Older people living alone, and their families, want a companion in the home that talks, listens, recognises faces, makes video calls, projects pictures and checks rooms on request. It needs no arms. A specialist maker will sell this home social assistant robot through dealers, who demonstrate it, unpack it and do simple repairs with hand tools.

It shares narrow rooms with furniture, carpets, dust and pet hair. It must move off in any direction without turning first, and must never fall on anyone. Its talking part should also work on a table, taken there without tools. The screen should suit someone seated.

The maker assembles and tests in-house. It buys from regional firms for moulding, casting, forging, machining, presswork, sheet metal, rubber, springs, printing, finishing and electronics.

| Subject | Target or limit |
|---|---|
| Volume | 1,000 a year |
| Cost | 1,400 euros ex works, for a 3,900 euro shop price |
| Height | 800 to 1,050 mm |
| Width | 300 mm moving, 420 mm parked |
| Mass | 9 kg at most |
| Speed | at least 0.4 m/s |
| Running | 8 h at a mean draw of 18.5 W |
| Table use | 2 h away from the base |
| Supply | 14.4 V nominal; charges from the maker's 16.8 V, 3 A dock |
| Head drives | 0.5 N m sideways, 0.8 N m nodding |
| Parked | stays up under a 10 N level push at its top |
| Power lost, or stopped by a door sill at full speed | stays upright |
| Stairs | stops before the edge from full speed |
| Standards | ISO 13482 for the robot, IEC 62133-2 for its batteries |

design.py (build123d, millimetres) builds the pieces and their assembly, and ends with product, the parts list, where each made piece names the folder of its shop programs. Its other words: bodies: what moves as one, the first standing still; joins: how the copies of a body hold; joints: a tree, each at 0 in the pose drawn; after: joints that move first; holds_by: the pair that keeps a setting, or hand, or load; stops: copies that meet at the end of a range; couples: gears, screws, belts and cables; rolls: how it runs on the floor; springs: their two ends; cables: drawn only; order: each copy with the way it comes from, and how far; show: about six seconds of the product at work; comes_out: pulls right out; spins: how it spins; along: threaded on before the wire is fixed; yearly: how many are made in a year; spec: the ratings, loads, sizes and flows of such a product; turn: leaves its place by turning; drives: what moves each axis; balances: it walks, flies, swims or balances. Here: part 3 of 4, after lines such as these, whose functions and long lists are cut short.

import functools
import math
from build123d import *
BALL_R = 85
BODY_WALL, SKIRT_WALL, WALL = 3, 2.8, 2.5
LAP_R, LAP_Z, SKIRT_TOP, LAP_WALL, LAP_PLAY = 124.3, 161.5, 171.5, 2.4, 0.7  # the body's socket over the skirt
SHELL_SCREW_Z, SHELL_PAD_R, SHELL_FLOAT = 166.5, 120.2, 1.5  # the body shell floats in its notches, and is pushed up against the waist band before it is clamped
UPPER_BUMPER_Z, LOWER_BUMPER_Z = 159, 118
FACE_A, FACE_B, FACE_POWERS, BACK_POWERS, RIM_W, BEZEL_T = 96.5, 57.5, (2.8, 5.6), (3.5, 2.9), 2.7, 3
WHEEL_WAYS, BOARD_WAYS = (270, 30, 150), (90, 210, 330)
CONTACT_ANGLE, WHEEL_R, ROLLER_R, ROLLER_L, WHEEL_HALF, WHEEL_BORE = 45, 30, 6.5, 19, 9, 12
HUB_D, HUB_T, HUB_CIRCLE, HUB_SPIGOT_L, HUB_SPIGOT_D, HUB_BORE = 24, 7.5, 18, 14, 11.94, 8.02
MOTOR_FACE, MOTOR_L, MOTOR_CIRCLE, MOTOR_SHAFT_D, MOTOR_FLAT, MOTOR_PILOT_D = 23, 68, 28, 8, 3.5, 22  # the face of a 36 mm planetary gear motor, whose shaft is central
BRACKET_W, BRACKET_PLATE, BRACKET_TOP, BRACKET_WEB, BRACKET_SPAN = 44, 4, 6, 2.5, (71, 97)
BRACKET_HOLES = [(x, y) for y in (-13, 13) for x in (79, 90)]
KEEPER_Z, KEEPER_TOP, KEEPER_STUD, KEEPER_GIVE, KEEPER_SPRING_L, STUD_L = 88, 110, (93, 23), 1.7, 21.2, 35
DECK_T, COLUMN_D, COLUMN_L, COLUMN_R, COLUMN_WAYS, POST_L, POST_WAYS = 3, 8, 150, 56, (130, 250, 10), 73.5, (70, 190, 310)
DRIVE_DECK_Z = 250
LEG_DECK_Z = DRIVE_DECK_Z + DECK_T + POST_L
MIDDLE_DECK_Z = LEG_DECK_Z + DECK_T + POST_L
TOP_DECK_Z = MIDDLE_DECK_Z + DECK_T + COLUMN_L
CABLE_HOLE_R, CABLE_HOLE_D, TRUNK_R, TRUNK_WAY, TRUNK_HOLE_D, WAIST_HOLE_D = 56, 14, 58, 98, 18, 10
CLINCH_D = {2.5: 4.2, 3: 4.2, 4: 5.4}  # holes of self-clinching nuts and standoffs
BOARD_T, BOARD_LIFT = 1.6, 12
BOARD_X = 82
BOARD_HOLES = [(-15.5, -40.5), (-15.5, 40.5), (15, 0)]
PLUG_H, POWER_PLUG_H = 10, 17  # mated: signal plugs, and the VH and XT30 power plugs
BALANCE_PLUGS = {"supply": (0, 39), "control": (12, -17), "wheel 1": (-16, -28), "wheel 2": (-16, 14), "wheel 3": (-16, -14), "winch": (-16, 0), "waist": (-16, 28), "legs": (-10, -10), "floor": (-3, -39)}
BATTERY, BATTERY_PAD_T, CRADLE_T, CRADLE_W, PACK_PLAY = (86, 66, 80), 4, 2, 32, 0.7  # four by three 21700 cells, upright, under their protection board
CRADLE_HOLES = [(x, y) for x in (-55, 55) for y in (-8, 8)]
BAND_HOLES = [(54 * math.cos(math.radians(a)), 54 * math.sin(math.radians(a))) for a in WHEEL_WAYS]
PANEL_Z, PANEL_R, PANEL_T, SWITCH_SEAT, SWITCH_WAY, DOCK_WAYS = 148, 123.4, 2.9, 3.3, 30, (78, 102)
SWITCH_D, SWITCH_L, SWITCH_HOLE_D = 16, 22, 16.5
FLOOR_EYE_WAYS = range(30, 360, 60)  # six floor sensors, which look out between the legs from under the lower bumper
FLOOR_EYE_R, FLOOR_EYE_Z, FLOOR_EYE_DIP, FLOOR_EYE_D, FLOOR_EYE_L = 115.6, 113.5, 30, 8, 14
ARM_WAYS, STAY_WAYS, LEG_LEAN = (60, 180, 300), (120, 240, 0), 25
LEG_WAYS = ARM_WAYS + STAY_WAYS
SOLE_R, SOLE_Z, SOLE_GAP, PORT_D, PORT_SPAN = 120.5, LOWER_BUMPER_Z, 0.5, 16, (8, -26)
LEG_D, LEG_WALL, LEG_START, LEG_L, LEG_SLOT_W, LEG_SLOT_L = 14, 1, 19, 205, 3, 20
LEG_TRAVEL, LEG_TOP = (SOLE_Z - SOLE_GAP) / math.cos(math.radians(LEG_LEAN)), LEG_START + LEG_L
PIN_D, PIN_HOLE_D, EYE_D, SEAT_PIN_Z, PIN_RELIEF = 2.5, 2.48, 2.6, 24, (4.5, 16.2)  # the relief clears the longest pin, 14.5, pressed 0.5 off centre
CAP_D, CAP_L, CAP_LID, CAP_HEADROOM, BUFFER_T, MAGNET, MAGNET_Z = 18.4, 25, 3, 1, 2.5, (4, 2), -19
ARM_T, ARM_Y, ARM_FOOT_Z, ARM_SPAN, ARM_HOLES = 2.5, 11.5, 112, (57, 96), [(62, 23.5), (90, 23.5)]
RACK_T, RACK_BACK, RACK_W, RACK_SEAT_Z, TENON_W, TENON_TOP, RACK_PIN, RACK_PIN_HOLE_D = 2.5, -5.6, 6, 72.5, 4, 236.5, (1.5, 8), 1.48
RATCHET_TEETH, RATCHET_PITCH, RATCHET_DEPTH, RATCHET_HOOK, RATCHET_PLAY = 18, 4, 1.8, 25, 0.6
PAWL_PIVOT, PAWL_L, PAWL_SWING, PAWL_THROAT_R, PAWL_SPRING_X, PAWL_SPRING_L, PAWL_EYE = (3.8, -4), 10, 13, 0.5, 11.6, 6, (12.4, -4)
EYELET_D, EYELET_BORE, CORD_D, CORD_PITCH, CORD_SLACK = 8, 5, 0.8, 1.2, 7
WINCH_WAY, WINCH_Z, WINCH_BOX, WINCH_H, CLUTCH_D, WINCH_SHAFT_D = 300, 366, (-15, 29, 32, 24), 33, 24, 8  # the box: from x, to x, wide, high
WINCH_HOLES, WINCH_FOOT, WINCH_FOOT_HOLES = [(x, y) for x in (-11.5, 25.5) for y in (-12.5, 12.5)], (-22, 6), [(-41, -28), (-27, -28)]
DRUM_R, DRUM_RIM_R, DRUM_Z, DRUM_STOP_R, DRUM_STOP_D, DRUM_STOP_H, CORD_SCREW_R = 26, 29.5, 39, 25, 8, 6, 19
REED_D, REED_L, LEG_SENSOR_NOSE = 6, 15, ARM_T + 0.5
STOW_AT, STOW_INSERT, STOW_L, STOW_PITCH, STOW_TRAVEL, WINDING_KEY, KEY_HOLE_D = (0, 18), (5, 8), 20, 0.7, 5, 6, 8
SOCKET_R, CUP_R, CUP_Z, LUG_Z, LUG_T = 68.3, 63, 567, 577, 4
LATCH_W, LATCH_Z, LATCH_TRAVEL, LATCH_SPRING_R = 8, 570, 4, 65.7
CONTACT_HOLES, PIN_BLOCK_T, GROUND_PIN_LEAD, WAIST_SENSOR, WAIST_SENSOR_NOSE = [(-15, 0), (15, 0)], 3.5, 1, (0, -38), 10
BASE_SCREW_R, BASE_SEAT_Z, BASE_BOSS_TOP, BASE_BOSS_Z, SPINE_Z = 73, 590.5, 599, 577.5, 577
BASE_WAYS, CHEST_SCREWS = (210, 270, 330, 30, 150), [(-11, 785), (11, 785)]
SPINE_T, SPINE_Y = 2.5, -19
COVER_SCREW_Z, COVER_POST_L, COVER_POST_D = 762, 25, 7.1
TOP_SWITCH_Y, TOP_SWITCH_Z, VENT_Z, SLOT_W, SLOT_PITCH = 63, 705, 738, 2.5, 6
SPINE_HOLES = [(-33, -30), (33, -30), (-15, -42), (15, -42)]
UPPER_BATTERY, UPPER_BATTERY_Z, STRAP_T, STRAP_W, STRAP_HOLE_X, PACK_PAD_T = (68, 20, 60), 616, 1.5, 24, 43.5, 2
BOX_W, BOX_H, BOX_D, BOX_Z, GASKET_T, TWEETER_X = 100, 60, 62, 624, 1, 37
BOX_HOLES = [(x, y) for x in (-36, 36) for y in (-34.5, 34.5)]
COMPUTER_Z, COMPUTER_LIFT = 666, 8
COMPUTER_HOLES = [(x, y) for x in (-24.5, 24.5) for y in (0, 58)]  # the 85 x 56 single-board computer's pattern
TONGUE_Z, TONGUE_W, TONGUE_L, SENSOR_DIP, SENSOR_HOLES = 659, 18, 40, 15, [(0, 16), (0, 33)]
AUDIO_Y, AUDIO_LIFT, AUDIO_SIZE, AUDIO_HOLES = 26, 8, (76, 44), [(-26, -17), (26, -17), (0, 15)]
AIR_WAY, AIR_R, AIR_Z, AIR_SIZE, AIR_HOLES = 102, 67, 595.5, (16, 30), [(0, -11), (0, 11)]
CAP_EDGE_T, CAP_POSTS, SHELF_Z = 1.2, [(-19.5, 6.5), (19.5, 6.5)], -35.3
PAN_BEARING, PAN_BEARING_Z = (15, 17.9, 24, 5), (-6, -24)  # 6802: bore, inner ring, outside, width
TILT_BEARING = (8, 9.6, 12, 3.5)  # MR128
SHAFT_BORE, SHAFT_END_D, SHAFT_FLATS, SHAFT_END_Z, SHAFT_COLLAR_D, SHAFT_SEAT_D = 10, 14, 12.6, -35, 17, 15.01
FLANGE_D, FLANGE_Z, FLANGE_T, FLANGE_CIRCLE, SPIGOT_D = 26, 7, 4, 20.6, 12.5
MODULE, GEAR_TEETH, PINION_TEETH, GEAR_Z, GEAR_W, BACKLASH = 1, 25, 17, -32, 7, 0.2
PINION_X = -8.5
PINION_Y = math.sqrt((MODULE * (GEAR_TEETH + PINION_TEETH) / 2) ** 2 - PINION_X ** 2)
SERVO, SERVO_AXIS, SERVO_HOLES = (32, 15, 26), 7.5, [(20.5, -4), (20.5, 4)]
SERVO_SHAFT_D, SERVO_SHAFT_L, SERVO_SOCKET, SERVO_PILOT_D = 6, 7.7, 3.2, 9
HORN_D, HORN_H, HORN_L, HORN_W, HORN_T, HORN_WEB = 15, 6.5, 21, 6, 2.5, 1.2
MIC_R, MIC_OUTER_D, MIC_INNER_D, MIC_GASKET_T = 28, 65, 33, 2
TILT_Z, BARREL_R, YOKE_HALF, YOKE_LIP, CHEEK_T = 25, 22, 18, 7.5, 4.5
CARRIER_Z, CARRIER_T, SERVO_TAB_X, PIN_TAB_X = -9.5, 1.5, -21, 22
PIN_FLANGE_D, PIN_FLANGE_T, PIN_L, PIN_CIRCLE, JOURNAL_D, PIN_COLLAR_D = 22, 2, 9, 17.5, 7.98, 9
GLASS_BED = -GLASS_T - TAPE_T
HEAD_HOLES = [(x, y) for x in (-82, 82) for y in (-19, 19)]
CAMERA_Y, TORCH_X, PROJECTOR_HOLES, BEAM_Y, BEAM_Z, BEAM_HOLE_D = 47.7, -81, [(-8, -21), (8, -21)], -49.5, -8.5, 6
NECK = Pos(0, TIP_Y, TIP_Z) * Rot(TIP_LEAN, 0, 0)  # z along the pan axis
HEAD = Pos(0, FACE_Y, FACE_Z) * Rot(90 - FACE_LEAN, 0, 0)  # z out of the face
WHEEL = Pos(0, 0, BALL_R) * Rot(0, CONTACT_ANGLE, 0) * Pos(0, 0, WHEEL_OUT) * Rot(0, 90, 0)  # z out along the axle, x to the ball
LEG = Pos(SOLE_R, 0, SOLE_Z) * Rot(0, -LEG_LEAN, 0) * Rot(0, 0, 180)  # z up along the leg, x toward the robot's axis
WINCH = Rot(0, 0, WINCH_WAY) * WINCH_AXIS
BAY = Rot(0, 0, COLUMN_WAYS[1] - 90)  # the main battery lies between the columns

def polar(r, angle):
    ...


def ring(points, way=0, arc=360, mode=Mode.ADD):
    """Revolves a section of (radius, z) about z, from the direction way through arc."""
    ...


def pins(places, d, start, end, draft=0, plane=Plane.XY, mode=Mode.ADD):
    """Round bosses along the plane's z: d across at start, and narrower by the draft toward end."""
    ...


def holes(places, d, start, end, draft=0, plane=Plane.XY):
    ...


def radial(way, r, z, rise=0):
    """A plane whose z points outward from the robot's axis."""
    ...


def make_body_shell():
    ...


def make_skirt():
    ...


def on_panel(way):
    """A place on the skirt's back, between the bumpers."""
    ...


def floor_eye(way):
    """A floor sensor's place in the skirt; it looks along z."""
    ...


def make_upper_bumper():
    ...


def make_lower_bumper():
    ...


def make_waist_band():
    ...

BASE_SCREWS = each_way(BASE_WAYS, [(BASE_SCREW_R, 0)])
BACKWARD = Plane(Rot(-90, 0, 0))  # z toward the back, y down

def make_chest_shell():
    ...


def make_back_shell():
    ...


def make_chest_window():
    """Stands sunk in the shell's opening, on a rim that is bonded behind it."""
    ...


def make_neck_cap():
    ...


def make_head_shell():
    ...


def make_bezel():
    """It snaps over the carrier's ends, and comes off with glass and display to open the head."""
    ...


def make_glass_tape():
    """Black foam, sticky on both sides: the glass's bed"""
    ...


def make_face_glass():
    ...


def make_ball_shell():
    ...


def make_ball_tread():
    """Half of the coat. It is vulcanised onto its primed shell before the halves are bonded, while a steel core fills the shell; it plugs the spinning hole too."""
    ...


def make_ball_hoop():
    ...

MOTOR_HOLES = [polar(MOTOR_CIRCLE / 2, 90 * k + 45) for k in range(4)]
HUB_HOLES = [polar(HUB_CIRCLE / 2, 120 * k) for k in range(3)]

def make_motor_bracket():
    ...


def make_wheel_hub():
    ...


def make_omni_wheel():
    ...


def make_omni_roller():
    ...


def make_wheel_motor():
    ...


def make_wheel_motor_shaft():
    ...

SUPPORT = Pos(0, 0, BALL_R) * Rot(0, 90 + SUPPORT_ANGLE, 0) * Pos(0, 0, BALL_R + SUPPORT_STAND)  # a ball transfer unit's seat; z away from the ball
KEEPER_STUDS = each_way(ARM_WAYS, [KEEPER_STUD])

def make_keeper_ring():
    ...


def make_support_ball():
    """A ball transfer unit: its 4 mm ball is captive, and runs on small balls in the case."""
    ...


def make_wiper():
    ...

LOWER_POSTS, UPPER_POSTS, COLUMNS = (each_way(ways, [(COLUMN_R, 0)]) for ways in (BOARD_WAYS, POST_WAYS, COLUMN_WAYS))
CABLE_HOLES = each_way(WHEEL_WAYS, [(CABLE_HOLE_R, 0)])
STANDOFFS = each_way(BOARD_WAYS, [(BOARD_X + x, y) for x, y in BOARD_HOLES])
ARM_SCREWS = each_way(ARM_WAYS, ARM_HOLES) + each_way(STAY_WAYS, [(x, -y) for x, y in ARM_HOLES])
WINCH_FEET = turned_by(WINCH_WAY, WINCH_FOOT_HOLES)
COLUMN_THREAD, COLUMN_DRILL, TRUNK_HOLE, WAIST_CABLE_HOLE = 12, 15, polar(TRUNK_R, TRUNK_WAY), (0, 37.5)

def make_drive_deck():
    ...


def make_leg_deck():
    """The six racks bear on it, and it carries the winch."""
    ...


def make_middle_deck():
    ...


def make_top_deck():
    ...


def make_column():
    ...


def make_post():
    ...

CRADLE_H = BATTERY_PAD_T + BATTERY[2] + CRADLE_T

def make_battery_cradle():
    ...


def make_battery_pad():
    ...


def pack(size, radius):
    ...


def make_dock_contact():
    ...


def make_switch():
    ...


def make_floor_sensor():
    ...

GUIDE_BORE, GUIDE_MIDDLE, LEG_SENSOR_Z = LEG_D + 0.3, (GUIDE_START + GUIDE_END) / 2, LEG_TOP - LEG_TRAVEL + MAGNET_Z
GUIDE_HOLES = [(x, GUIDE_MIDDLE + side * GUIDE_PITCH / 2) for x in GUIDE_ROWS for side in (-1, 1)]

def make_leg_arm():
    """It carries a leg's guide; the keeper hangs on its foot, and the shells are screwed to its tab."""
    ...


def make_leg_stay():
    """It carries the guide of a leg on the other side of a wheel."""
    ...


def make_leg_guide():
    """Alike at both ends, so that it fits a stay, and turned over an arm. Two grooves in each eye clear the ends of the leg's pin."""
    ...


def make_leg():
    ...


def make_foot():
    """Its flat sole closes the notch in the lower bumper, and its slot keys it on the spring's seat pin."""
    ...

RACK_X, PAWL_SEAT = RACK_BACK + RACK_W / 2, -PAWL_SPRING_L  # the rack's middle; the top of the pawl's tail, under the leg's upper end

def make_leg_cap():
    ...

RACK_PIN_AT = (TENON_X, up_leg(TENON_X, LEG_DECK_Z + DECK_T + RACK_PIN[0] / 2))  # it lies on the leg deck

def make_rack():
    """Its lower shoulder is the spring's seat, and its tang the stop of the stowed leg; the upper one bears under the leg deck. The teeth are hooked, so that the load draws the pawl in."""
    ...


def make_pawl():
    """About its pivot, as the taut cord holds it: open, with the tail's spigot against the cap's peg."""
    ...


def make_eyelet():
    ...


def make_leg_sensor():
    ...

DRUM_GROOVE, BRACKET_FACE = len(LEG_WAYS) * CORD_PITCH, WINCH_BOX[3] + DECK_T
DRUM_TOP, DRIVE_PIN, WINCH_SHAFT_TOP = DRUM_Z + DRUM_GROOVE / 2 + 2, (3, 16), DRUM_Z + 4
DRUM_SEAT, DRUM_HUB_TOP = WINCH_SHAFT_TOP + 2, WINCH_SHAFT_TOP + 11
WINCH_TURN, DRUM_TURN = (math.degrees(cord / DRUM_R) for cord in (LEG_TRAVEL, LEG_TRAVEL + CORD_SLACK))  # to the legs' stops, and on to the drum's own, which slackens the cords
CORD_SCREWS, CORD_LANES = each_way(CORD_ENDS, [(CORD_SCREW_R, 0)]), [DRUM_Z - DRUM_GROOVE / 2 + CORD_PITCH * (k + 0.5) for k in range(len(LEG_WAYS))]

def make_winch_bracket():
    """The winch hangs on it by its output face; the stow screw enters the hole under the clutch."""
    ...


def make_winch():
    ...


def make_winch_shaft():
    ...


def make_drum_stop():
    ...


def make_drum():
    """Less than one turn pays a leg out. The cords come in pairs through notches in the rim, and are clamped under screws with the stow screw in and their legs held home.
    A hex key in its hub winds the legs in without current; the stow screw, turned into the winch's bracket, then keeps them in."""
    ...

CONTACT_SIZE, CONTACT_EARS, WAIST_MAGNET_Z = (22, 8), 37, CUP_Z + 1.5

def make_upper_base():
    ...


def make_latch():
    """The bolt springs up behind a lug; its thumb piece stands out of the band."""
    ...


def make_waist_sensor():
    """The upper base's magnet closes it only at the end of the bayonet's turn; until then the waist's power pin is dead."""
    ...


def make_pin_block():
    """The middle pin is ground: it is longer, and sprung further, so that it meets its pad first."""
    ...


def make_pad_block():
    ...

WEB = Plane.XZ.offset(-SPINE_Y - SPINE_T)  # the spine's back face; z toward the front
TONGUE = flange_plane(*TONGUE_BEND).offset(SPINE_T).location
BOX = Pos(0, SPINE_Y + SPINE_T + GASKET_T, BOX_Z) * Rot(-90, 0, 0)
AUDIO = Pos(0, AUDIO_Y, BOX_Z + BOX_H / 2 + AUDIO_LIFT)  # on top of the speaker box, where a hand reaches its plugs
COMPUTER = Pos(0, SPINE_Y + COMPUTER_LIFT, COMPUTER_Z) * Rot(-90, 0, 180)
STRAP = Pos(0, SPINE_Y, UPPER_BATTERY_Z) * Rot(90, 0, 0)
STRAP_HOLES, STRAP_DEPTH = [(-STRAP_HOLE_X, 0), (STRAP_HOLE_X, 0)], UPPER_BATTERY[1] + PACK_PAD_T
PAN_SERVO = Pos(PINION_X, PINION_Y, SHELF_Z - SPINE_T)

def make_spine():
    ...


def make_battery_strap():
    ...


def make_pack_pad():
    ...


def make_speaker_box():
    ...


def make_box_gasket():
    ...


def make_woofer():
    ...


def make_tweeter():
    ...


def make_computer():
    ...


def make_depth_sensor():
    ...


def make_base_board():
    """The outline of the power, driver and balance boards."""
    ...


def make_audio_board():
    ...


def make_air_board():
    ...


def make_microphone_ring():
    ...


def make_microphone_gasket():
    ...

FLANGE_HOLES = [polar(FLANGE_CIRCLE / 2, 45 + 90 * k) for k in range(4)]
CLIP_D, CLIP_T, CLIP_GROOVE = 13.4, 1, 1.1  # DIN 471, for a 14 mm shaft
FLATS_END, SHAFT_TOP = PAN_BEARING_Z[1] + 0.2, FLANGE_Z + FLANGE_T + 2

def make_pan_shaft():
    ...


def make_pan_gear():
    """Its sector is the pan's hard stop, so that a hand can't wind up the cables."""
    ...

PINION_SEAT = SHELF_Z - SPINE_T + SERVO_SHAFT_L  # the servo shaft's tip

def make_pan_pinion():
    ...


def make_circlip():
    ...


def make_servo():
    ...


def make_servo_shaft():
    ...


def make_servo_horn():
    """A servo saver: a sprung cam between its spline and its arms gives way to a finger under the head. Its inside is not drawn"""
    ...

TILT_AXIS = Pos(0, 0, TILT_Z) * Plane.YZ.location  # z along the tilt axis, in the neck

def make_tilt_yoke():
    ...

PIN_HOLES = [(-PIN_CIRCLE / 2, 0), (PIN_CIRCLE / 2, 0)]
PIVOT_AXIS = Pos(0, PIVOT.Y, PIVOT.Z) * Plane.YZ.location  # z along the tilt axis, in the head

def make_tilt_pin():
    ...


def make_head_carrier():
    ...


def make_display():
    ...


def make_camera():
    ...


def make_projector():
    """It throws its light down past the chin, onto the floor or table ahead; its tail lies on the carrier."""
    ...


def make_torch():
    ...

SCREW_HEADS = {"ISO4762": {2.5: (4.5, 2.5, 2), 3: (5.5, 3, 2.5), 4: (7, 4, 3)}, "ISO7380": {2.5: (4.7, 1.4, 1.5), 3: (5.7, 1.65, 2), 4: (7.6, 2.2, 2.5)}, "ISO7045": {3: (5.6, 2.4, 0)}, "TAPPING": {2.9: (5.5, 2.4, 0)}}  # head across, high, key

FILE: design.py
def screw(kind, d, length):
    across, high, key = SCREW_HEADS[kind][d]
    r, tip = across / 2, (0.1 * d, 0.8 * d) if kind == "TAPPING" else (0.38 * d, 0.12 * d)
    crown = {"ISO4762": [(r, 0.9 * high), (0.9 * r, high)], "ISO7380": [(r, 0.15 * high), (0.85 * r, 0.55 * high), (0.5 * r, high)]}.get(kind, [(r, 0.55 * high), (0.65 * r, high)])
    with BuildPart() as part:
        ring([(0, -length), (tip[0], -length), (d / 2, tip[1] - length), (d / 2, 0), (r, 0), *crown, (0, high)])
        with BuildSketch(Plane.XY.offset(high)):
            if key:
                RegularPolygon(key / 2, 6, major_radius=False)
            else:
                Rectangle(3, 0.7)
                Rectangle(0.7, 3)
        extrude(amount=-0.55 * high, mode=Mode.SUBTRACT)
    return part.part


def set_screw(d, length):
    with BuildPart() as part:
        ring([(0, -length), (0.38 * d, -length), (d / 2, 0.12 * d - length), (d / 2, 0), (0, 0)])
        with BuildSketch():
            RegularPolygon(d / 4, 6, major_radius=False)
        extrude(amount=-2.3, mode=Mode.SUBTRACT)
    return part.part


def hex_nut(d, flats, high, insert=0.0):
    with BuildPart() as part:
        with BuildSketch():
            RegularPolygon(flats / 2, 6, major_radius=False)
        extrude(amount=high)
        if insert:
            pins([(0, 0)], 0.95 * flats, high, high + insert, 12)
        holes([(0, 0)], d, 0, high + insert)
    return part.part


def clinch_nut(d):
    across, high = (7.9, 2) if d == 4 else (6.3, 1.5)
    with BuildPart() as part:
        ring([(d / 2, -0.9), (CLINCH_D[d] / 2, -0.9), (CLINCH_D[d] / 2, 0), (across / 2, 0), (across / 2, high), (d / 2, high)])
    return part.part


def tube(bore, outside, length):
    """Washers, standoffs, sleeves and bearing rings; a coil spring's room at its fitted length"""
    with BuildPart() as part:
        ring([(bore / 2, 0), (outside / 2, 0), (outside / 2, length), (bore / 2, length)])
    return part.part


def dowel(d, length):
    with BuildPart() as part:
        pins([(0, 0)], d, 0, length)
        chamfer(part.edges().filter_by(GeomType.CIRCLE), min(0.3, 0.12 * d))
    return part.part


def make_stow_insert():
    d, length = STOW_INSERT
    with BuildPart() as insert:
        ring([(2, -length), (d / 2, -length), (d / 2, 0), (2, 0)])
    return insert.part


def make_stud():
    with BuildPart() as stud:
        ring([(0, 0), (1.5, 0), (1.5, STUD_L - 0.4), (1.1, STUD_L), (0, STUD_L)])
    return stud.part


def grommet(hole):
    r, lip = hole / 2, 1.2
    with BuildPart() as part:
        ring([(r - lip, -lip), (r + lip, -lip), (r + lip, 0), (r, 0), (r, DECK_T), (r + lip, DECK_T), (r + lip, DECK_T + lip), (r - lip, DECK_T + lip)])
    return part.part


def make_buffer():
    with BuildPart() as o_ring:
        Torus((LEG_D - 0.5 + BUFFER_T) / 2, BUFFER_T / 2)
    return o_ring.part


# Coil springs: wire, outside, active coils, free length, fitted length
LEG_SPRING = (0.63, 10.7, 48.5, 225, RACK_SEAT_Z - SEAT_PIN_Z - PIN_D / 2)  # 5.8 N stowed, 1.6 N out; it lies in the leg, on its axis
KEEPER_SPRING = (0.4, 6.4, 10, 31, KEEPER_SPRING_L)  # 1.2 N each: the keeper only follows the ball, and weight gives the wheels their grip
PAWL_SPRING = (0.3, 4.5, 5, 13, PAWL_SPRING_L)  # 1 N on the cord opens the pawl, before the leg moves
LATCH_SPRING = (0.4, 4, 8, 15, LATCH_Z - TOP_DECK_Z - DECK_T)


def coil(wire, outside, coils, free, fitted):
    return tube(outside - 2 * wire, outside, fitted)


def make_leg_spring():
    return coil(*LEG_SPRING)


def make_keeper_spring():
    return coil(*KEEPER_SPRING)


def make_pawl_spring():
    return coil(*PAWL_SPRING)


def make_latch_spring():
    return coil(*LATCH_SPRING)


# ---------------------------------------------------------------- Places
FLIP = Rot(180, 0, 0)
DRIVES = [Rot(0, 0, way) for way in WHEEL_WAYS]
SECTORS, SIDES = [Rot(0, 0, way) for way in LEG_WAYS], [-1 if way in ARM_WAYS else 1 for way in LEG_WAYS]  # a side: the way along a leg's y to its arm or stay
AXLES = [drive * WHEEL for drive in DRIVES]
ROLLERS = [Rot(0, 0, first + 72 * k) * Pos(WHEEL_R - ROLLER_R, 0, row) * Rot(90, 0, 0) for row, first in ((-ROLLER_R, 0), (ROLLER_R, 36)) for k in range(5)]
SET_SCREW = Pos(-MOTOR_FLAT - 8, 0, -WHEEL_HALF - HUB_T / 2) * Rot(0, -90, 0)
LEGS = [sector * LEG for sector in SECTORS]
ACROSS = Plane.XZ.location  # z across a leg
PAWLS = [leg * Pos(PAWL_PIVOT[0], 0, LEG_TOP + PAWL_PIVOT[1]) * ACROSS for leg in LEGS]
GUIDES = [leg * Pos(0, 0, GUIDE_MIDDLE) * Rot(90 - 90 * side, 0, 0) * Pos(0, 0, -GUIDE_MIDDLE) for leg, side in zip(LEGS, SIDES)]
LEG_SENSORS, LEG_MAGNETS = ([leg * Pos(0, side * y, z) * Rot(90 * side, 0, 0) for leg, side in zip(LEGS, SIDES)] for y, z in ((ARM_Y + ARM_T, LEG_SENSOR_Z), (LEG_D / 2 + MAGNET[1], LEG_TOP + MAGNET_Z)))
SPRING_SEAT, PAWL_SPRING_SEAT = Pos(0, 0, SEAT_PIN_Z + PIN_D / 2), Pos(PAWL_SPRING_X, 0, LEG_TOP + PAWL_SEAT)  # in a leg
SHELL_SCREWS = [radial(way, 0, SHELL_SCREW_Z).location for way in ARM_WAYS]
BOARDS = [Rot(0, 0, way) * Pos(BOARD_X, 0, DRIVE_DECK_Z + BOARD_LIFT) for way in BOARD_WAYS]  # power, driver, balance
DRIVE_TOP, LEG_DECK_TOP, MIDDLE_TOP, TOP_FACE = (z + DECK_T for z in (DRIVE_DECK_Z, LEG_DECK_Z, MIDDLE_DECK_Z, TOP_DECK_Z))
STOW_SCREW = WINCH * Pos(*STOW_AT, DRUM_TOP + STOW_TRAVEL)  # backed out, as the robot runs
KEEPER_SEAT, WASHER_T = KEEPER_Z - KEEPER_GIVE, 0.8
AIR = Rot(0, 0, AIR_WAY) * Pos(AIR_R, 0, AIR_Z)
TOP_SWITCH = Pos(0, TOP_SWITCH_Y, TOP_SWITCH_Z) * BACKWARD.location
COVER_POST = Pos(0, SPINE_Y, COVER_SCREW_Z) * BACKWARD.location
PINION = NECK * Pos(PINION_X, PINION_Y, 0)
YOKE_AXIS, HEAD_AXIS = NECK * TILT_AXIS, HEAD * PIVOT_AXIS
TILT_SERVO = Pos(0, 0, SERVO_TAB_X - CARRIER_T)
MICROPHONE_RING = NECK * Pos(0, 0, -WALL - MIC_GASKET_T) * FLIP


def on(frame, places, z, turn=Location()):
    """Places in the frame, at the height z."""
    return [frame * Pos(x, y, z) * turn for x, y in places]


if __name__ == "__main__":
    m25x6, m3x6, m3x8, m4x12 = (screw("ISO4762", *size) for size in ((2.5, 6), (3, 6), (3, 8), (4, 12)))
    tapping, clinch, ground = screw("TAPPING", 2.9, 9.5), {d: clinch_nut(d) for d in CLINCH_D}, Location()
    ball_shell, ball_tread, bracket, motor, motor_shaft = make_ball_shell(), make_ball_tread(), make_motor_bracket(), make_wheel_motor(), make_wheel_motor_shaft()
    hub, wheel, roller, column, post, base_board = make_wheel_hub(), make_omni_wheel(), make_omni_roller(), make_column(), make_post(), make_base_board()
    arm, stay, guide, leg, foot, cap, rack, pawl = make_leg_arm(), make_leg_stay(), make_leg_guide(), make_leg(), make_foot(), make_leg_cap(), make_rack(), make_pawl()
    servo, servo_shaft, switch, switch_nut = make_servo(), make_servo_shaft(), make_switch(), hex_nut(SWITCH_D, 19, 3)
    ball_halves = [Pos(0, 0, BALL_R), Pos(0, 0, BALL_R) * FLIP]
    assembly = Compound(children=[
        ground * make_body_shell(),  # Body shell-1
        ground * make_skirt(),  # Skirt-1
        Pos(0, 0, UPPER_BUMPER_Z) * make_upper_bumper(),  # Upper bumper-1
        Pos(0, 0, LOWER_BUMPER_Z) * make_lower_bumper(),  # Lower bumper-1
        *[place * Pos(0, 0, LAP_R + LAP_WALL) * screw("ISO7380", 4, 12) for place in SHELL_SCREWS],  # Shell screw
        on_panel(SWITCH_WAY) * switch,  # Main switch-1
        on_panel(SWITCH_WAY) * Pos(0, 0, -SWITCH_SEAT) * FLIP * switch_nut,  # Switch nut-1
        *[on_panel(way) * make_dock_contact() for way in DOCK_WAYS],  # Dock contact
        *[on_panel(way) * Pos(0, 0, -PANEL_T) * FLIP * hex_nut(4, 7, 3.2) for way in DOCK_WAYS],  # Contact nut
        *[floor_eye(way) * make_floor_sensor() for way in FLOOR_EYE_WAYS],  # Floor sensor
        *[place * ball_shell for place in ball_halves],  # Ball shell
        *[place * ball_tread for place in ball_halves],  # Ball tread
        Pos(0, 0, BALL_R) * make_ball_hoop(),  # Ball hoop-1
        *[drive * bracket for drive in DRIVES],  # Motor bracket
        *[axle * Pos(0, 0, -MOTOR_FACE) * motor for axle in AXLES],  # Wheel motor
        *[axle * Pos(0, 0, -MOTOR_FACE) * motor_shaft for axle in AXLES],  # Wheel motor shaft
        *[place * screw("ISO7380", 3, 8) for axle in AXLES for place in on(axle, MOTOR_HOLES, BRACKET_PLATE - MOTOR_FACE)],  # Motor screw
        *[axle * Pos(0, 0, -WHEEL_HALF) * hub for axle in AXLES],  # Wheel hub
        *[axle * SET_SCREW * set_screw(4, 8) for axle in AXLES],  # Hub set screw
        *[axle * wheel for axle in AXLES],  # Omni wheel
        *[axle * place * roller for axle in AXLES for place in ROLLERS],  # Omni roller
        *[place * screw("ISO4762", 3, 25) for axle in AXLES for place in on(axle, HUB_HOLES, WHEEL_HALF)],  # Wheel screw
        *[place * screw("ISO4762", 4, 10) for drive in DRIVES for place in on(drive, BRACKET_HOLES, DRIVE_TOP)],  # Bracket screw
        ground * make_keeper_ring(),  # Keeper ring-1
        *[Rot(0, 0, way) * SUPPORT * make_support_ball() for way in BOARD_WAYS],  # Support ball
        Pos(0, 0, KEEPER_Z + WALL) * make_wiper(),  # Wiper-1
        *[place * make_stud() for place in on(ground, KEEPER_STUDS, ARM_FOOT_Z + ARM_T, FLIP)],  # Keeper stud
        *[place * make_keeper_spring() for place in on(ground, KEEPER_STUDS, KEEPER_SEAT)],  # Keeper spring
        *[place * tube(3.2, 9, WASHER_T) for place in on(ground, KEEPER_STUDS, KEEPER_SEAT, FLIP)],  # Keeper washer
        *[place * hex_nut(3, 5.5, 2.4, 1.6) for place in on(ground, KEEPER_STUDS, KEEPER_SEAT - WASHER_T, FLIP)],  # Keeper nut
        Pos(0, 0, DRIVE_DECK_Z) * make_drive_deck(),  # Drive deck-1
        Pos(0, 0, LEG_DECK_Z) * make_leg_deck(),  # Leg deck-1
        Pos(0, 0, MIDDLE_DECK_Z) * make_middle_deck(),  # Middle deck-1
        Pos(0, 0, TOP_DECK_Z) * make_top_deck(),  # Top deck-1
        *[place * post for place in on(ground, LOWER_POSTS, DRIVE_TOP) + on(ground, UPPER_POSTS, LEG_DECK_TOP)],  # Post
        *[place * m4x12 for place in on(ground, LOWER_POSTS, DRIVE_DECK_Z, FLIP) + on(ground, UPPER_POSTS, LEG_DECK_Z, FLIP)],  # Post screw
        *[place * m4x12 for place in on(ground, LOWER_POSTS, LEG_DECK_TOP) + on(ground, UPPER_POSTS, MIDDLE_TOP)],  # Post screw
        *[place * column for place in on(ground, COLUMNS, MIDDLE_TOP)],  # Column
        *[place * m4x12 for place in on(ground, COLUMNS, MIDDLE_DECK_Z, FLIP) + on(ground, COLUMNS, TOP_FACE)],  # Column screw
        *[place * grommet(CABLE_HOLE_D) for place in on(ground, CABLE_HOLES, DRIVE_DECK_Z)],  # Grommet
        Pos(*TRUNK_HOLE, MIDDLE_DECK_Z) * grommet(TRUNK_HOLE_D),  # Trunk grommet-1
        Pos(*WAIST_CABLE_HOLE, TOP_DECK_Z) * grommet(WAIST_HOLE_D),  # Waist grommet-1
        *[Rot(0, 0, way) * arm for way in ARM_WAYS],  # Leg arm
        *[Rot(0, 0, way) * stay for way in STAY_WAYS],  # Leg stay
        *[place * clinch[4] for place in on(ground, ARM_SCREWS, DRIVE_DECK_Z - ARM_T, FLIP)],  # Arm nut
        *[place * Pos(0, 0, SHELL_PAD_R - ARM_T) * FLIP * clinch[4] for place in SHELL_SCREWS],  # Shell nut
        *[place * screw("ISO4762", 4, 8) for place in on(ground, ARM_SCREWS, DRIVE_TOP)],  # Arm screw
        *[place * guide for place in GUIDES],  # Leg guide
        *[place * screw("TAPPING", 2.9, 13) for frame in GUIDES for place in on(frame * ACROSS, GUIDE_HOLES, -ARM_Y - ARM_T, FLIP)],  # Guide screw
        *[place * make_leg_sensor() for place in LEG_SENSORS],  # Leg sensor
        *[place * Pos(0, 0, LEG_START) * leg for place in LEGS],  # Leg
        *[place * foot for place in LEGS],  # Foot
        *[place * Pos(0, LEG_D / 2, SEAT_PIN_Z) * ACROSS * dowel(PIN_D, LEG_D) for place in LEGS],  # Leg pin
        *[place * SPRING_SEAT * make_leg_spring() for place in LEGS],  # Leg spring
        *[place * Pos(0, 0, LEG_TOP) * cap for place in LEGS],  # Leg cap
        *[place * dowel(*MAGNET) for place in LEG_MAGNETS],  # Leg magnet
        *[place * Pos(0, 0, LEG_TOP - CAP_L - BUFFER_T / 2) * make_buffer() for place in LEGS],  # Buffer
        *[place * Pos(0, 0, -RACK_T / 2) * pawl for place in PAWLS],  # Pawl
        *[place * Pos(0, 0, -8) * dowel(PIN_D, 16) for place in PAWLS],  # Pawl pin
        *[place * PAWL_SPRING_SEAT * make_pawl_spring() for place in LEGS],  # Pawl spring
        *[place * Pos(0, RACK_T / 2, 0) * ACROSS * rack for place in LEGS],  # Rack
        *[place * ACROSS * Pos(*RACK_PIN_AT, -RACK_PIN[1] / 2) * dowel(*RACK_PIN) for place in LEGS],  # Rack pin
        Pos(0, 0, LEG_DECK_Z) * make_eyelet(),  # Eyelet-1
        Rot(0, 0, WINCH_WAY) * make_winch_bracket(),  # Winch bracket-1
        *[place * clinch[4] for place in on(ground, WINCH_FEET, LEG_DECK_TOP + DECK_T)],  # Winch bracket nut
        *[place * screw("ISO4762", 4, 8) for place in on(ground, WINCH_FEET, LEG_DECK_Z, FLIP)],  # Winch bracket screw
        WINCH * make_winch(),  # Winch-1
        WINCH * make_winch_shaft(),  # Winch shaft-1
        *[place * screw("ISO7380", 3, 8) for place in on(WINCH, WINCH_HOLES, BRACKET_FACE)],  # Winch screw
        WINCH * Pos(DRUM_STOP_R, 0, BRACKET_FACE) * make_drum_stop(),  # Drum stop-1
        WINCH * make_drum(),  # Drum-1
        WINCH * Pos(0, 0, DRUM_SEAT) * m3x6,  # Drum screw-1
        *[place * screw("TAPPING", 2.9, 6.5) for place in on(WINCH, CORD_SCREWS, DRUM_TOP)],  # Cord screw
        WINCH * Pos(*STOW_AT, DRUM_TOP) * make_stow_insert(),  # Stow insert-1
        STOW_SCREW * screw("ISO4762", 4, STOW_L),  # Stow screw-1
        BOARDS[0] * base_board,  # Power board-1
        BOARDS[1] * base_board,  # Driver board-1
        BOARDS[2] * base_board,  # Balance board-1
        *[place * tube(3, CLINCH_D[3], BOARD_LIFT) for place in on(ground, STANDOFFS, DRIVE_DECK_Z)],  # Board standoff
        *[place * screw("ISO7045", 3, 6) for board in BOARDS for place in on(board, BOARD_HOLES, BOARD_T)],  # Board screw
        BAY * Pos(0, 0, MIDDLE_TOP + CRADLE_H) * FLIP * make_battery_cradle(),  # Battery cradle-1
        BAY * Pos(0, 0, MIDDLE_TOP + BATTERY_PAD_T) * pack(BATTERY, 4),  # Main battery-1
        BAY * Pos(0, 0, MIDDLE_TOP) * make_battery_pad(),  # Battery pad-1
        *[place * clinch[3] for place in on(BAY, CRADLE_HOLES, MIDDLE_TOP + CRADLE_T)],  # Cradle nut
        *[place * screw("ISO7380", 3, 8) for place in on(BAY, CRADLE_HOLES, MIDDLE_DECK_Z, FLIP)],  # Cradle screw
        ground * make_waist_band(),  # Waist band-1

        *[place * clinch[3] for place in on(ground, BAND_HOLES, TOP_DECK_Z, FLIP)],  # Band nut
        *[place * m3x8 for place in on(ground, BAND_HOLES, TOP_FACE + WALL)],  # Band screw
        Rot(0, 0, 90) * make_latch(),  # Latch-1
        Pos(0, LATCH_SPRING_R, TOP_FACE) * make_latch_spring(),  # Latch spring-1
        Pos(0, 0, TOP_FACE) * make_pin_block(),  # Pin block-1
        *[place * clinch[2.5] for place in on(ground, CONTACT_HOLES, TOP_DECK_Z, FLIP)],  # Pin block nut
        *[place * screw("ISO4762", 2.5, 8) for place in on(ground, CONTACT_HOLES, TOP_FACE + PIN_BLOCK_T)],  # Pin block screw
        Pos(*WAIST_SENSOR, TOP_DECK_Z) * make_waist_sensor(),  # Waist sensor-1
        ground * make_upper_base(),  # Upper base-1
        Pos(*WAIST_SENSOR, WAIST_MAGNET_Z) * dowel(*MAGNET),  # Waist magnet-1
        ground * make_chest_shell(),  # Chest shell-1
        ground * make_back_shell(),  # Back shell-1
        ground * make_chest_window(),  # Chest window-1
        *[place * tapping for place in on(ground, BASE_SCREWS, BASE_SEAT_Z - 2, FLIP)],  # Base screw
        Pos(0, 0, CUP_Z) * make_pad_block(),  # Pad block-1
        AUDIO * make_audio_board(),  # Audio board-1
        AIR * make_air_board(),  # Air board-1
        *[place * tapping for place in on(ground, CONTACT_HOLES, BASE_BOSS_Z + BOARD_T) + on(AIR, AIR_HOLES, BOARD_T) + on(AUDIO, AUDIO_HOLES, BOARD_T)],  # Boss screw
        *[place * tapping for place in on(WEB.location, CHEST_SCREWS, 0, FLIP)],  # Chest screw
        TOP_SWITCH * switch,  # Upper switch-1
        TOP_SWITCH * Pos(0, 0, -WALL) * FLIP * switch_nut,  # Switch nut-2
        ground * make_spine(),  # Spine-1
        *[place * tapping for place in on(ground, SPINE_HOLES, SPINE_Z + SPINE_T)],  # Spine screw
        COVER_POST * tube(4, COVER_POST_D, COVER_POST_L),  # Cover post-1
        COVER_POST * Pos(0, 0, COVER_POST_L + WALL) * screw("ISO4762", 4, 8),  # Cover screw-1
        BOX * make_speaker_box(),  # Speaker box-1
        BOX * Pos(0, 0, -GASKET_T) * make_box_gasket(),  # Box gasket-1
        BOX * Pos(0, 0, BOX_D) * make_woofer(),  # Woofer-1
        *[BOX * Pos(x, 0, BOX_D) * make_tweeter() for x in (-TWEETER_X, TWEETER_X)],  # Tweeter
        *[place * clinch[3] for place in on(BOX, BOX_HOLES, -GASKET_T - SPINE_T, FLIP)],  # Box nut
        *[place * m3x8 for place in on(BOX, BOX_HOLES, WALL)],  # Box screw
        STRAP * Rot(-90, 0, 0) * Pos(0, UPPER_BATTERY[1] / 2 - STRAP_DEPTH, -UPPER_BATTERY[2] / 2) * pack(UPPER_BATTERY, 8),  # Upper battery-1
        STRAP * make_pack_pad(),  # Pack pad-1
        STRAP * make_battery_strap(),  # Battery strap-1
        *[place * clinch[3] for place in on(STRAP, STRAP_HOLES, -SPINE_T, FLIP)],  # Strap nut
        *[place * m3x6 for place in on(STRAP, STRAP_HOLES, STRAP_T)],  # Strap screw
        COMPUTER * make_computer(),  # Computer-1
        *[place * tube(2.5, CLINCH_D[2.5], COMPUTER_LIFT) for place in on(COMPUTER, COMPUTER_HOLES, -COMPUTER_LIFT)],  # Computer standoff
        *[place * m25x6 for place in on(COMPUTER, COMPUTER_HOLES, BOARD_T)],  # Computer screw
        TONGUE * make_depth_sensor(),  # Depth sensor-1
        *[place * m25x6 for place in on(TONGUE, SENSOR_HOLES, -SPINE_T, FLIP)],  # Sensor screw
        NECK * make_neck_cap(),  # Neck cap-1
        *[place * tapping for place in on(NECK, CAP_POSTS, SHELF_Z - SPINE_T, FLIP)],  # Cap screw
        MICROPHONE_RING * Pos(0, 0, -MIC_GASKET_T) * make_microphone_gasket(),  # Microphone gasket-1
        MICROPHONE_RING * make_microphone_ring(),  # Microphone ring-1
        *[NECK * Pos(0, 0, z) * tube(PAN_BEARING[1] + 0.3, *PAN_BEARING[2:]) for z in PAN_BEARING_Z],  # Pan bearing outer
        *[NECK * Pos(0, 0, z) * tube(*PAN_BEARING[:2], PAN_BEARING[3]) for z in PAN_BEARING_Z],  # Pan bearing inner
        NECK * make_pan_shaft(),  # Pan shaft-1
        NECK * Pos(0, 0, SHAFT_END_Z) * tube(SHAFT_BORE - 1, SHAFT_BORE + 0.3, SHAFT_TOP - SHAFT_END_Z),  # Shaft liner-1
        NECK * make_pan_gear(),  # Pan gear-1
        NECK * Pos(0, 0, GEAR_Z - CLIP_T) * make_circlip(),  # Circlip-1
        PINION * make_pan_pinion(),  # Pan pinion-1
        *[place * servo for place in (NECK * PAN_SERVO, HEAD_AXIS * TILT_SERVO)],  # Servo
        *[place * servo_shaft for place in (NECK * PAN_SERVO, YOKE_AXIS * TILT_SERVO)],  # Servo shaft
        *[place * m25x6 for place in on(PINION, SERVO_HOLES, SHELF_Z) + on(HEAD_AXIS, SERVO_HOLES, SERVO_TAB_X)],  # Servo screw
        *[place * screw("ISO7380", 3, 6) for place in (PINION * Pos(0, 0, PINION_SEAT + HORN_WEB), YOKE_AXIS * Pos(0, 0, SERVO_SOCKET + HORN_WEB - YOKE_HALF))],  # Horn screw
        NECK * make_tilt_yoke(),  # Tilt yoke-1
        YOKE_AXIS * Pos(0, 0, -YOKE_HALF) * make_servo_horn(),  # Servo horn-1
        *[place * m25x6 for place in on(NECK, FLANGE_HOLES, FLANGE_Z + FLANGE_T + WALL)],  # Yoke screw
        YOKE_AXIS * Pos(0, 0, YOKE_HALF) * FLIP * tube(TILT_BEARING[1] + 0.2, *TILT_BEARING[2:]),  # Tilt bearing outer-1
        YOKE_AXIS * Pos(0, 0, YOKE_HALF) * FLIP * tube(*TILT_BEARING[:2], TILT_BEARING[3]),  # Tilt bearing inner-1
        HEAD_AXIS * Pos(0, 0, PIN_TAB_X + CARRIER_T) * make_tilt_pin(),  # Tilt pin-1
        *[place * clinch[2.5] for place in on(HEAD_AXIS, PIN_HOLES, PIN_TAB_X, FLIP)],  # Tilt pin nut
        *[place * m25x6 for place in on(HEAD_AXIS, PIN_HOLES, PIN_TAB_X + CARRIER_T + PIN_FLANGE_T)],  # Tilt pin screw
        HEAD * make_head_carrier(),  # Head carrier-1
        HEAD * make_head_shell(),  # Head shell-1
        HEAD * make_bezel(),  # Bezel-1
        *[place * tapping for place in on(HEAD, HEAD_HOLES, CARRIER_Z + CARRIER_T)],  # Head screw
        HEAD * Pos(0, 0, GLASS_BED) * make_glass_tape(),  # Glass tape-1
        HEAD * make_face_glass(),  # Face glass-1
        HEAD * make_display(),  # Display-1
        HEAD * Pos(0, CAMERA_Y, -BEZEL_T) * make_camera(),  # Camera-1
        HEAD * make_projector(),  # Projector-1
        *[place * screw("ISO7380", 2.5, 4) for place in on(HEAD, PROJECTOR_HOLES, CARRIER_Z, FLIP)],  # Projector screw
        HEAD * Pos(TORCH_X, 0, CARRIER_Z - 1) * make_torch(),  # Torch-1
    ])


# ---------------------------------------------------------------- The product
WHITE, GREY, BLACK, ALUMINIUM = "#e9e7e6 plastic", "#8f8f8f plastic", "black plastic", "aluminium"
UP, DOWN, THREE, SIX = [0, 0, 1], [0, 0, -1], range(1, 4), range(1, 7)
PLATES = [f"Leg {kind}-{n}" for kind in ("arm", "stay") for n in THREE]


def copies(name, count, lot=1):
    """The names of count copies: the first lot of so many, the second, and so on."""
    return [f"{name}-{(lot - 1) * count + k + 1}" for k in range(count)]


def spot(frame, x=0.0, y=0.0, z=0.0):
    return [round(v, 3) for v in (frame * Pos(x, y, z)).position]


def heading(frame, x=0.0, y=0.0, z=1.0):
    return [round(v, 5) for v in (frame * Pos(x, y, z)).position - frame.position]


def made(name, material, finish):
    return {name: {"folder": name.lower().replace(" ", "_"), "material": material, "finish": finish}}


def tapped(places, d, start, end):
    return [{"male": False, "d": d, "pitch": {2.5: 0.45, 3: 0.5, 4: 0.7}[d], "from": [x, y, start], "to": [x, y, end]} for x, y in places]


def unit(name, material, finish, grams, **more):
    return {"bought": name, "material": material, "finish": finish, "grams": grams, **more}


def put(names, way=None, travel=60, **more):
    return {"put": [names] if isinstance(names, str) else names, **({"from": way, "travel": travel} if way else {}), **more}


def hinge(name, carrier, body, frame, **more):
    return {"name": name, "type": "hinge", "on": carrier, "moves": body, "at": spot(frame), "axis": heading(frame), **more}


def slide(name, body, at, axis, travel, **more):
    return {"name": name, "type": "slide", "on": "frame", "moves": body, "at": at, "axis": axis, "range": [0, round(travel, 2)], **more}


def coil_between(copy, lower, upper, place, spring):
    return {"copy": copy, "from": [lower, spot(place)], "to": [upper, spot(place, z=spring[4])]}


def drive_steps(n):
    out, back = heading(AXLES[n - 1]), heading(AXLES[n - 1], z=-1)
    return [put(f"Motor bracket-{n}"), put([f"Wheel motor-{n}", f"Wheel motor shaft-{n}"], back), put(copies("Motor screw", 4, n), out), put(f"Wheel hub-{n}", out),
            put(f"Hub set screw-{n}", heading(AXLES[n - 1] * SET_SCREW)), put([f"Omni wheel-{n}", *copies("Omni roller", 10, n)], out), put(copies("Wheel screw", 3, n), out)]


def leg_steps(n):
    """A leg is built with its pawl, rack and guide on its arm or stay, and goes in as one."""
    up, down, behind, before = heading(LEGS[n - 1]), heading(LEGS[n - 1], z=-1), heading(LEG_SENSORS[n - 1], z=-1), heading(LEG_SENSORS[n - 1])
    tube_steps = [put(f"Leg-{n}"), put(f"Leg pin-{n}", behind), put(f"Buffer-{n}", up), put(f"Leg spring-{n}", up, 220), put(f"Rack-{n}", up, 220), put(f"Pawl-{n}", up), put(f"Pawl spring-{n}", up),
                  put(f"Leg cap-{n}", up), put(f"Pawl pin-{n}", behind), put(f"Leg magnet-{n}", behind), put(f"Leg guide-{n}", down, 70)]
    arm_steps = [put(f"Shell nut-{n}", heading(SHELL_SCREWS[n - 1], z=-1), 15), put(f"Keeper stud-{n}", UP, 45)] if n in THREE else []
    return [put(PLATES[n - 1]), put(copies("Arm nut", 2, n), DOWN, 20), *arm_steps, put(f"Leg sensor-{n}", behind),
            {"group": f"leg tube {n}", "steps": tube_steps}, put(f"@leg tube {n}", before), put(copies("Guide screw", 4, n), behind)]


def winch_steps():
    out, back = heading(WINCH), heading(WINCH, z=-1)
    return [put("Winch bracket-1"), put(copies("Winch bracket nut", 2), UP), put(["Winch-1", "Winch shaft-1"], back), put([*copies("Winch screw", 4), "Drum stop-1"], out),
            {"group": "drum", "steps": [put("Drum-1"), put("Stow insert-1", out)]}, put("@drum", out), put("Drum screw-1", out)]


def wheel_turns(roll, yaw):
    """The wheels' angles when the ball has rolled forward, and the body has turned on it, by so many degrees."""
    lever, height = polar(BALL_R / WHEEL_R, 90 - CONTACT_ANGLE)
    return {f"wheel {n}": round(-polar(roll * height, way)[0] - yaw * lever) for n, way in enumerate(WHEEL_WAYS, 1)}


def round_the_axis(r, z, first, last):
    """A cable's run at one height, from one direction to another."""
    steps = max(round(abs(last - first) / 25), 1)
    return [(*polar(r, first + (last - first) * k / steps), z) for k in range(steps + 1)]


def upright(r, way, *heights):
    return [(*polar(r, way), z) for z in heights]


def within(frame, *points):
    return [spot(frame, *point) for point in points]


def into(board, plug, rise=9, high=PLUG_H):
    """Straight down into a plug."""
    return within(board, (*plug, BOARD_T + high + rise), (*plug, BOARD_T + high))


def into_power(board, plug):
    return into(board, plug, 10, POWER_PLUG_H)


def cable(d, colour, *runs):
    """Each run is a body and the cable's points on it."""
    points = [(body, Vector(*point)) for body, *way in runs for point in way]
    steps = [(b[1] - a[1]).normalized() for a, b in zip(points, points[1:])]
    ways = [(a + b).normalized() for a, b in zip([steps[0], *steps], [*steps, steps[-1]])]
    return {"d": d, "finish": colour + " rubber", "through": [[body, [round(v, 2) for v in point], [round(v, 3) for v in way]] for (body, point), way in zip(points, ways)]}


def pair(d, body, *way):
    """A red and a black lead, side by side."""
    points, across, apart = [Vector(*point) for point in way], Vector(3, 2, 1), []
    for before, after in zip([points[0], *points], [*points[1:], points[-1]]):
        run = (after - before).normalized()
        across = (across - run * across.dot(run)).normalized()
        apart.append(across * 0.53 * d)
    return [cable(d, colour, (body, *[point + step * side for point, step in zip(points, apart)])) for colour, side in (("red", 1), ("black", -1))]


def wheel_cable(n, d, colour, along, side, lane, board, plugs):
    """From a gear motor's upper side through the drive deck, between two legs, and along a lane to a board."""
    rise = within(DRIVES[n - 1], (CABLE_HOLE_R - 9, 2.5 * side, DRIVE_DECK_Z - 13 - 4 * side), *[(CABLE_HOLE_R, 2.5 * side, DRIVE_DECK_Z + z) for z in (0, 14, 40)])
    return cable(d, colour, ("frame", *within(AXLES[n - 1], (-16.5, 2.5 * side, along), (-22, 2.5 * side, along)), *rise, *lane, *into(board, plugs[f"wheel {n}"])))


def past_deck(way):
    """Up between the drive deck's rim and the body shell."""
    return [*upright(107, way, DRIVE_DECK_Z - 25, DRIVE_DECK_Z + 8), *upright(100, way, DRIVE_DECK_Z + 38)]


def trunk(out, turn):
    """Up through the middle deck's grommet."""
    return upright(TRUNK_R + out, TRUNK_WAY + turn, MIDDLE_DECK_Z - 12, MIDDLE_TOP + 12)


def cord(n):
    """From a pawl's tail through the eyelet, to its groove; its turn on the drum is not drawn"""
    way = LEG_WAYS[n - 1]
    lane = CORD_LANES[sorted(LEG_WAYS, key=lambda other: polar(1, other - WINCH_WAY + 10)[1]).index(way)]
    return cable(CORD_D, "white", (f"leg {n}", spot(PAWLS[n - 1], *PAWL_EYE)), ("frame", *upright(2.9, way, LEG_DECK_Z - 2), *upright(2, way, LEG_DECK_Z + 0.5, LEG_DECK_TOP + 1)), ("winch", spot(WINCH, DRUM_R, 0, lane)))


def leg_sensor_cable(n, r, z, turn):
    """Up past the deck, and along a lane that turns so far to the balance board."""
    way = LEG_WAYS[n - 1] - 23 * SIDES[n - 1]
    tail = LEG_SENSOR_NOSE - REED_L
    return cable(1.5, "black", ("frame", *within(LEG_SENSORS[n - 1], (0, 0, tail), (0, 0, tail - 7)), *upright(101, way, 201), *past_deck(way),
                                *round_the_axis(r, z, way, way + turn)[1:], *into(BALANCE, BALANCE_PLUGS["legs"])))


def floor_link(way):
    """From one floor sensor's side to the next one's, inside the leg between them."""
    r, side, back = 107, FLOOR_EYE_D / 2, 4 - FLOOR_EYE_L
    return cable(3, "grey", ("frame", spot(floor_eye(way), side, 0, back), *round_the_axis(r, SOLE_Z + 0.5, way + 8, way + 52), spot(floor_eye(way + 60), -side, 0, back)))


def cover_loop():
    """The slack of the upper switch's leads, over the audio board: they are plugged in, and pulled for service, with the back shell held a hand's width off."""
    return [(-9, 28, 704), (-3, 33, 719), (5, 40, 732), (13, 34, 746), (14, 20, 746), (9, 13, 732), (2, 15, 716), (-2, 23, 707)]


def head_cable(d, colour, start, side, place, end):
    """Up the neck beside the cover screw's post, through the pan shaft, and across the tilt axis."""
    x, y = place
    return cable(d, colour, ("upper unit", *start, *[(x + side, y + 3, COVER_SCREW_Z)] * bool(side), (x + side / 2, y + 3, 780), *within(NECK, (x, y, SHELF_Z - 12), (x, y, SHELF_Z))),
                 ("yoke", *within(NECK, (x, y, FLANGE_Z), (x, y, TILT_Z - 7))), ("head", *end))


def beside_box(x, y):
    """Up past the speaker box."""
    return [(x, y, BOX_Z - 22), (x, y, BOX_Z + 28)]


POWER, DRIVER, BALANCE = BOARDS
GEARMOTOR = "planetary gear motor 36 mm, 12 V 20 W, 19:1, 315 rpm, 8 mm shaft on two ball bearings, 160 N radial, with Hall encoder"
OMNI_WHEEL = "omni wheel 60 mm, two rows of five rollers"
WINCH_UNIT = "winch: worm gear motor 12 V 4 W, 7 rpm, 1.4 N m, with an electromagnetic clutch that opens without current, and an angle sensor on the output"
SERVO_UNIT = "brushless bus servo 9 to 17 V, metal gears, 25T spline, 1.9 N m stall, torque limit, magnetic encoder"
SWITCH_UNIT = unit("latching push switch 16 mm, 24 V DC 10 A", "plastic", GREY, 9, threads=[{"male": True, "d": SWITCH_D, "pitch": 1, "from": [0, 0, 0], "to": [0, 0, -14]}])
PAN, OUT, SIDE = heading(NECK), heading(HEAD), heading(YOKE_AXIS)
FRONT, BACK, LEGS_OUT = [0, -1, 0], [0, 1, 0], round(WINCH_TURN, 2)
STOW_TURN, STOW_OFF = (round(360 * way / STOW_PITCH) for way in (STOW_TRAVEL, STOW_TRAVEL - STOW_L - 1))  # to its seat, and off its thread
PAWL_DROP = round(PAWL_SWING - math.degrees(RATCHET_PLAY * RATCHET_DEPTH / RATCHET_PITCH / PAWL_L), 1)  # onto the next tooth's back; the load then draws it right in
SHOW_ROLL, SHOW_YAW = 260, -50
BALL_TURN = math.degrees(SHOW_ROLL / BALL_R)

product = {
    "name": "Home robot",
    "yearly": 1000,
    "pieces": {
        **made("Body shell", "PC-ABS", WHITE), **made("Skirt", "PC-ABS", WHITE), **made("Chest shell", "PC-ABS", WHITE), **made("Back shell", "PC-ABS", WHITE),
        **made("Head shell", "PC-ABS", WHITE), **made("Bezel", "PC-ABS", WHITE), **made("Waist band", "PC-ABS", GREY),
        **made("Upper base", "PC-ABS", GREY), **made("Neck cap", "PC-ABS", GREY), **made("Speaker box", "PC-ABS", BLACK),
        **made("Chest window", "PC", "#3a3a3a plastic"), **made("Upper bumper", "TPU", GREY), **made("Lower bumper", "TPU", GREY),
        **made("Foot", "TPU", GREY), **made("Ball tread", "rubber NBR", "#2a2a2a plastic"), **made("Ball shell", "aluminium 3003-H14", ALUMINIUM),
        **made("Ball hoop", "aluminium 5052-H32", ALUMINIUM), **made("Motor bracket", "aluminium 6063-T6", ALUMINIUM), **made("Wheel hub", "aluminium 6061-T6", ALUMINIUM),
        **made("Keeper ring", "PA6-GF30", BLACK), **made("Wiper", "felt", "grey felt"), **made("Column", "aluminium 6061-T6", ALUMINIUM), **made("Post", "aluminium 6061-T6", ALUMINIUM),
        **made("Drive deck", "aluminium 5052-H32", ALUMINIUM), **made("Middle deck", "aluminium 5052-H32", ALUMINIUM), **made("Top deck", "aluminium 5052-H32", ALUMINIUM),
        **made("Leg arm", "aluminium 5052-H32", ALUMINIUM), **made("Leg guide", "PA6-GF30", BLACK), **made("Leg", "aluminium 6061-T6", ALUMINIUM),
        **made("Leg cap", "PA6-GF30", BLACK), **made("Drum", "PA6-GF30", BLACK), **made("Winch bracket", "aluminium 5052-H32", ALUMINIUM),
        **made("Leg stay", "aluminium 5052-H32", ALUMINIUM), **made("Leg deck", "aluminium 5052-H32", ALUMINIUM),
        **made("Rack", "wear steel 450 HB", "zinc steel"), **made("Pawl", "wear steel 450 HB", "zinc steel"), **made("Latch", "acetal (POM)", GREY),
        **made("Battery cradle", "aluminium 5052-H32", ALUMINIUM), **made("Battery strap", "aluminium 5052-H32", ALUMINIUM), **made("Spine", "aluminium 5052-H32", ALUMINIUM),
        **made("Battery pad", "foam", "black foam"), **made("Box gasket", "foam", "black foam"), **made("Microphone gasket", "foam", "black foam"),
        **made("Glass tape", "foam", "black foam"), **made("Pack pad", "foam", "black foam"),
        **made("Dock contact", "brass C360", "nickel"), **made("Pan shaft", "aluminium 6061-T6", ALUMINIUM), **made("Tilt pin", "aluminium 6061-T6", ALUMINIUM),
        **made("Pan gear", "acetal (POM)", "white plastic"), **made("Tilt yoke", "PA6-GF30", GREY),
        **made("Head carrier", "aluminium 5052-H32", ALUMINIUM),
        **{k: v for name in ("Leg", "Keeper", "Pawl", "Latch") for k, v in made(name + " spring", "spring steel", "steel").items()},
        **{k: v for name in ("Power board", "Driver board", "Balance board", "Audio board", "Air board", "Microphone ring") for k, v in made(name, "FR4", "green plastic").items()},
        "Wheel motor": unit(GEARMOTOR, "steel", "steel", 330, threads=tapped(MOTOR_HOLES, 3, 0, -6)),
        "Wheel motor shaft": unit(GEARMOTOR, "steel", "steel", 12),
        "Omni wheel": unit(OMNI_WHEEL, "aluminium", ALUMINIUM, 50),
        "Omni roller": unit(OMNI_WHEEL, "polyurethane", BLACK, 2.5),
        "Support ball": unit("ball transfer unit 7.5 mm, press-in, with a captive 4 mm ball, 50 N", "stainless steel 304", "steel", 1.5),
        "Winch": unit(WINCH_UNIT, "steel", "steel", 190, threads=tapped([*WINCH_HOLES, (DRUM_STOP_R, 0)], 3, WINCH_BOX[3], WINCH_BOX[3] - 6)),
        "Winch shaft": unit(WINCH_UNIT, "steel", "steel", 9, threads=tapped([(0, 0)], 3, WINCH_SHAFT_TOP, WINCH_SHAFT_TOP - 5)),
        "Drum stop": unit("rubber buffer 8 x 6 with M3 stud", "rubber", "black rubber", 1, threads=[{"male": True, "d": 3, "pitch": 0.5, "from": [0, 0, 0], "to": [0, 0, -8]}]),
        "Pawl pin": unit("dowel pin ISO 8734 2.5 x 16, hardened to 58 HRC and ground", "steel", "steel", 0.6),
        "Eyelet": unit("ceramic thread eyelet, 8 mm, 5 bore", "ceramic", "white plastic", 0.7),
        "Leg sensor": unit("reed sensor 6 mm, normally open, 5 V", "plastic", BLACK, 1),
        "Waist sensor": unit("reed sensor 6 mm with a 10 mm nose, normally open, 30 V", "plastic", BLACK, 1),
        "Floor sensor": unit("time-of-flight distance sensor in an 8 mm barrel, 8 x 8 zones over 60 x 60 degrees, to 2 m, 15 Hz, 5 V 0.3 W", "plastic", WHITE, 2),
        "Pan pinion": unit("servo pinion, module 1, 17 teeth, 25T spline", "brass", "brass", 10),
        "Servo horn": unit("servo saver horn, two arms, 25T spline: rigid to 0.3 N m, sprung to 0.8 N m at 45 degrees, slips beyond", "aluminium", ALUMINIUM, 3.5),
        "Main battery": unit("lithium-ion battery pack 14.4 V 216 Wh, of twelve 21700 cells, with protection board, charge control, thermistor and keyed plug", "lithium-ion cells", "blue plastic", 960),
        "Upper battery": unit("lithium-ion battery pack 10.8 V 32 Wh with fuse, protection board, 1 A charge control, thermistor and keyed plug", "lithium-ion cells", "blue plastic", 165),
        "Main switch": SWITCH_UNIT, "Upper switch": SWITCH_UNIT,
        "Switch nut": unit("panel nut M16 x 1", "brass", "nickel", 2.5, threads=[{"male": False, "d": SWITCH_D, "pitch": 1, "from": [0, 0, 0], "to": [0, 0, 3]}]),
        "Pin block": unit("spring-pin connector, 5 ways, 24 V 6 A, middle pin mates first", "plastic", BLACK, 4),
        "Pad block": unit("target-pad connector, 5 ways, 24 V 6 A", "plastic", BLACK, 4),
        "Computer": unit("single-board computer 85 x 56 with radios and heat sink, 5 V 5 W", "FR4", "green plastic", 65),
        "Depth sensor": unit("infrared depth sensor module, USB, 5 V 1.5 W", "aluminium", BLACK, 25, threads=tapped(SENSOR_HOLES, 2.5, 0, 5)),
        "Woofer": unit("loudspeaker 2 inch, 8 ohm 10 W", "steel", BLACK, 120),
        "Tweeter": unit("dome tweeter 20 mm, 16 ohm 3 W", "plastic", BLACK, 8),
        "Servo": unit(SERVO_UNIT, "aluminium", BLACK, 38, threads=tapped(SERVO_HOLES, 2.5, 0, -6)),
        "Servo shaft": unit(SERVO_UNIT, "steel", "steel", 2, threads=tapped([(0, 0)], 3, SERVO_SHAFT_L, 0)),
        "Face glass": unit("toughened cover glass with touch layer, 1 mm", "glass", "#262626 plastic", 48),
        "Display": unit("LCD module 6.5 inch with backlight, 5 V 2 W", "glass", BLACK, 105),
        "Camera": unit("camera module 5 MP, USB, 5 V 0.5 W", "plastic", BLACK, 2),
        "Projector": unit("laser pico projector module, 5 V 1.5 W", "aluminium", BLACK, 9, threads=tapped(PROJECTOR_HOLES, 2.5, CARRIER_Z + CARRIER_T, BEAM_Z + 3)),
        "Torch": {"bought": "LED 5"},
        "Pan bearing outer": {"bought": "BEARING 6802"}, "Pan bearing inner": {"bought": "BEARING 6802"},
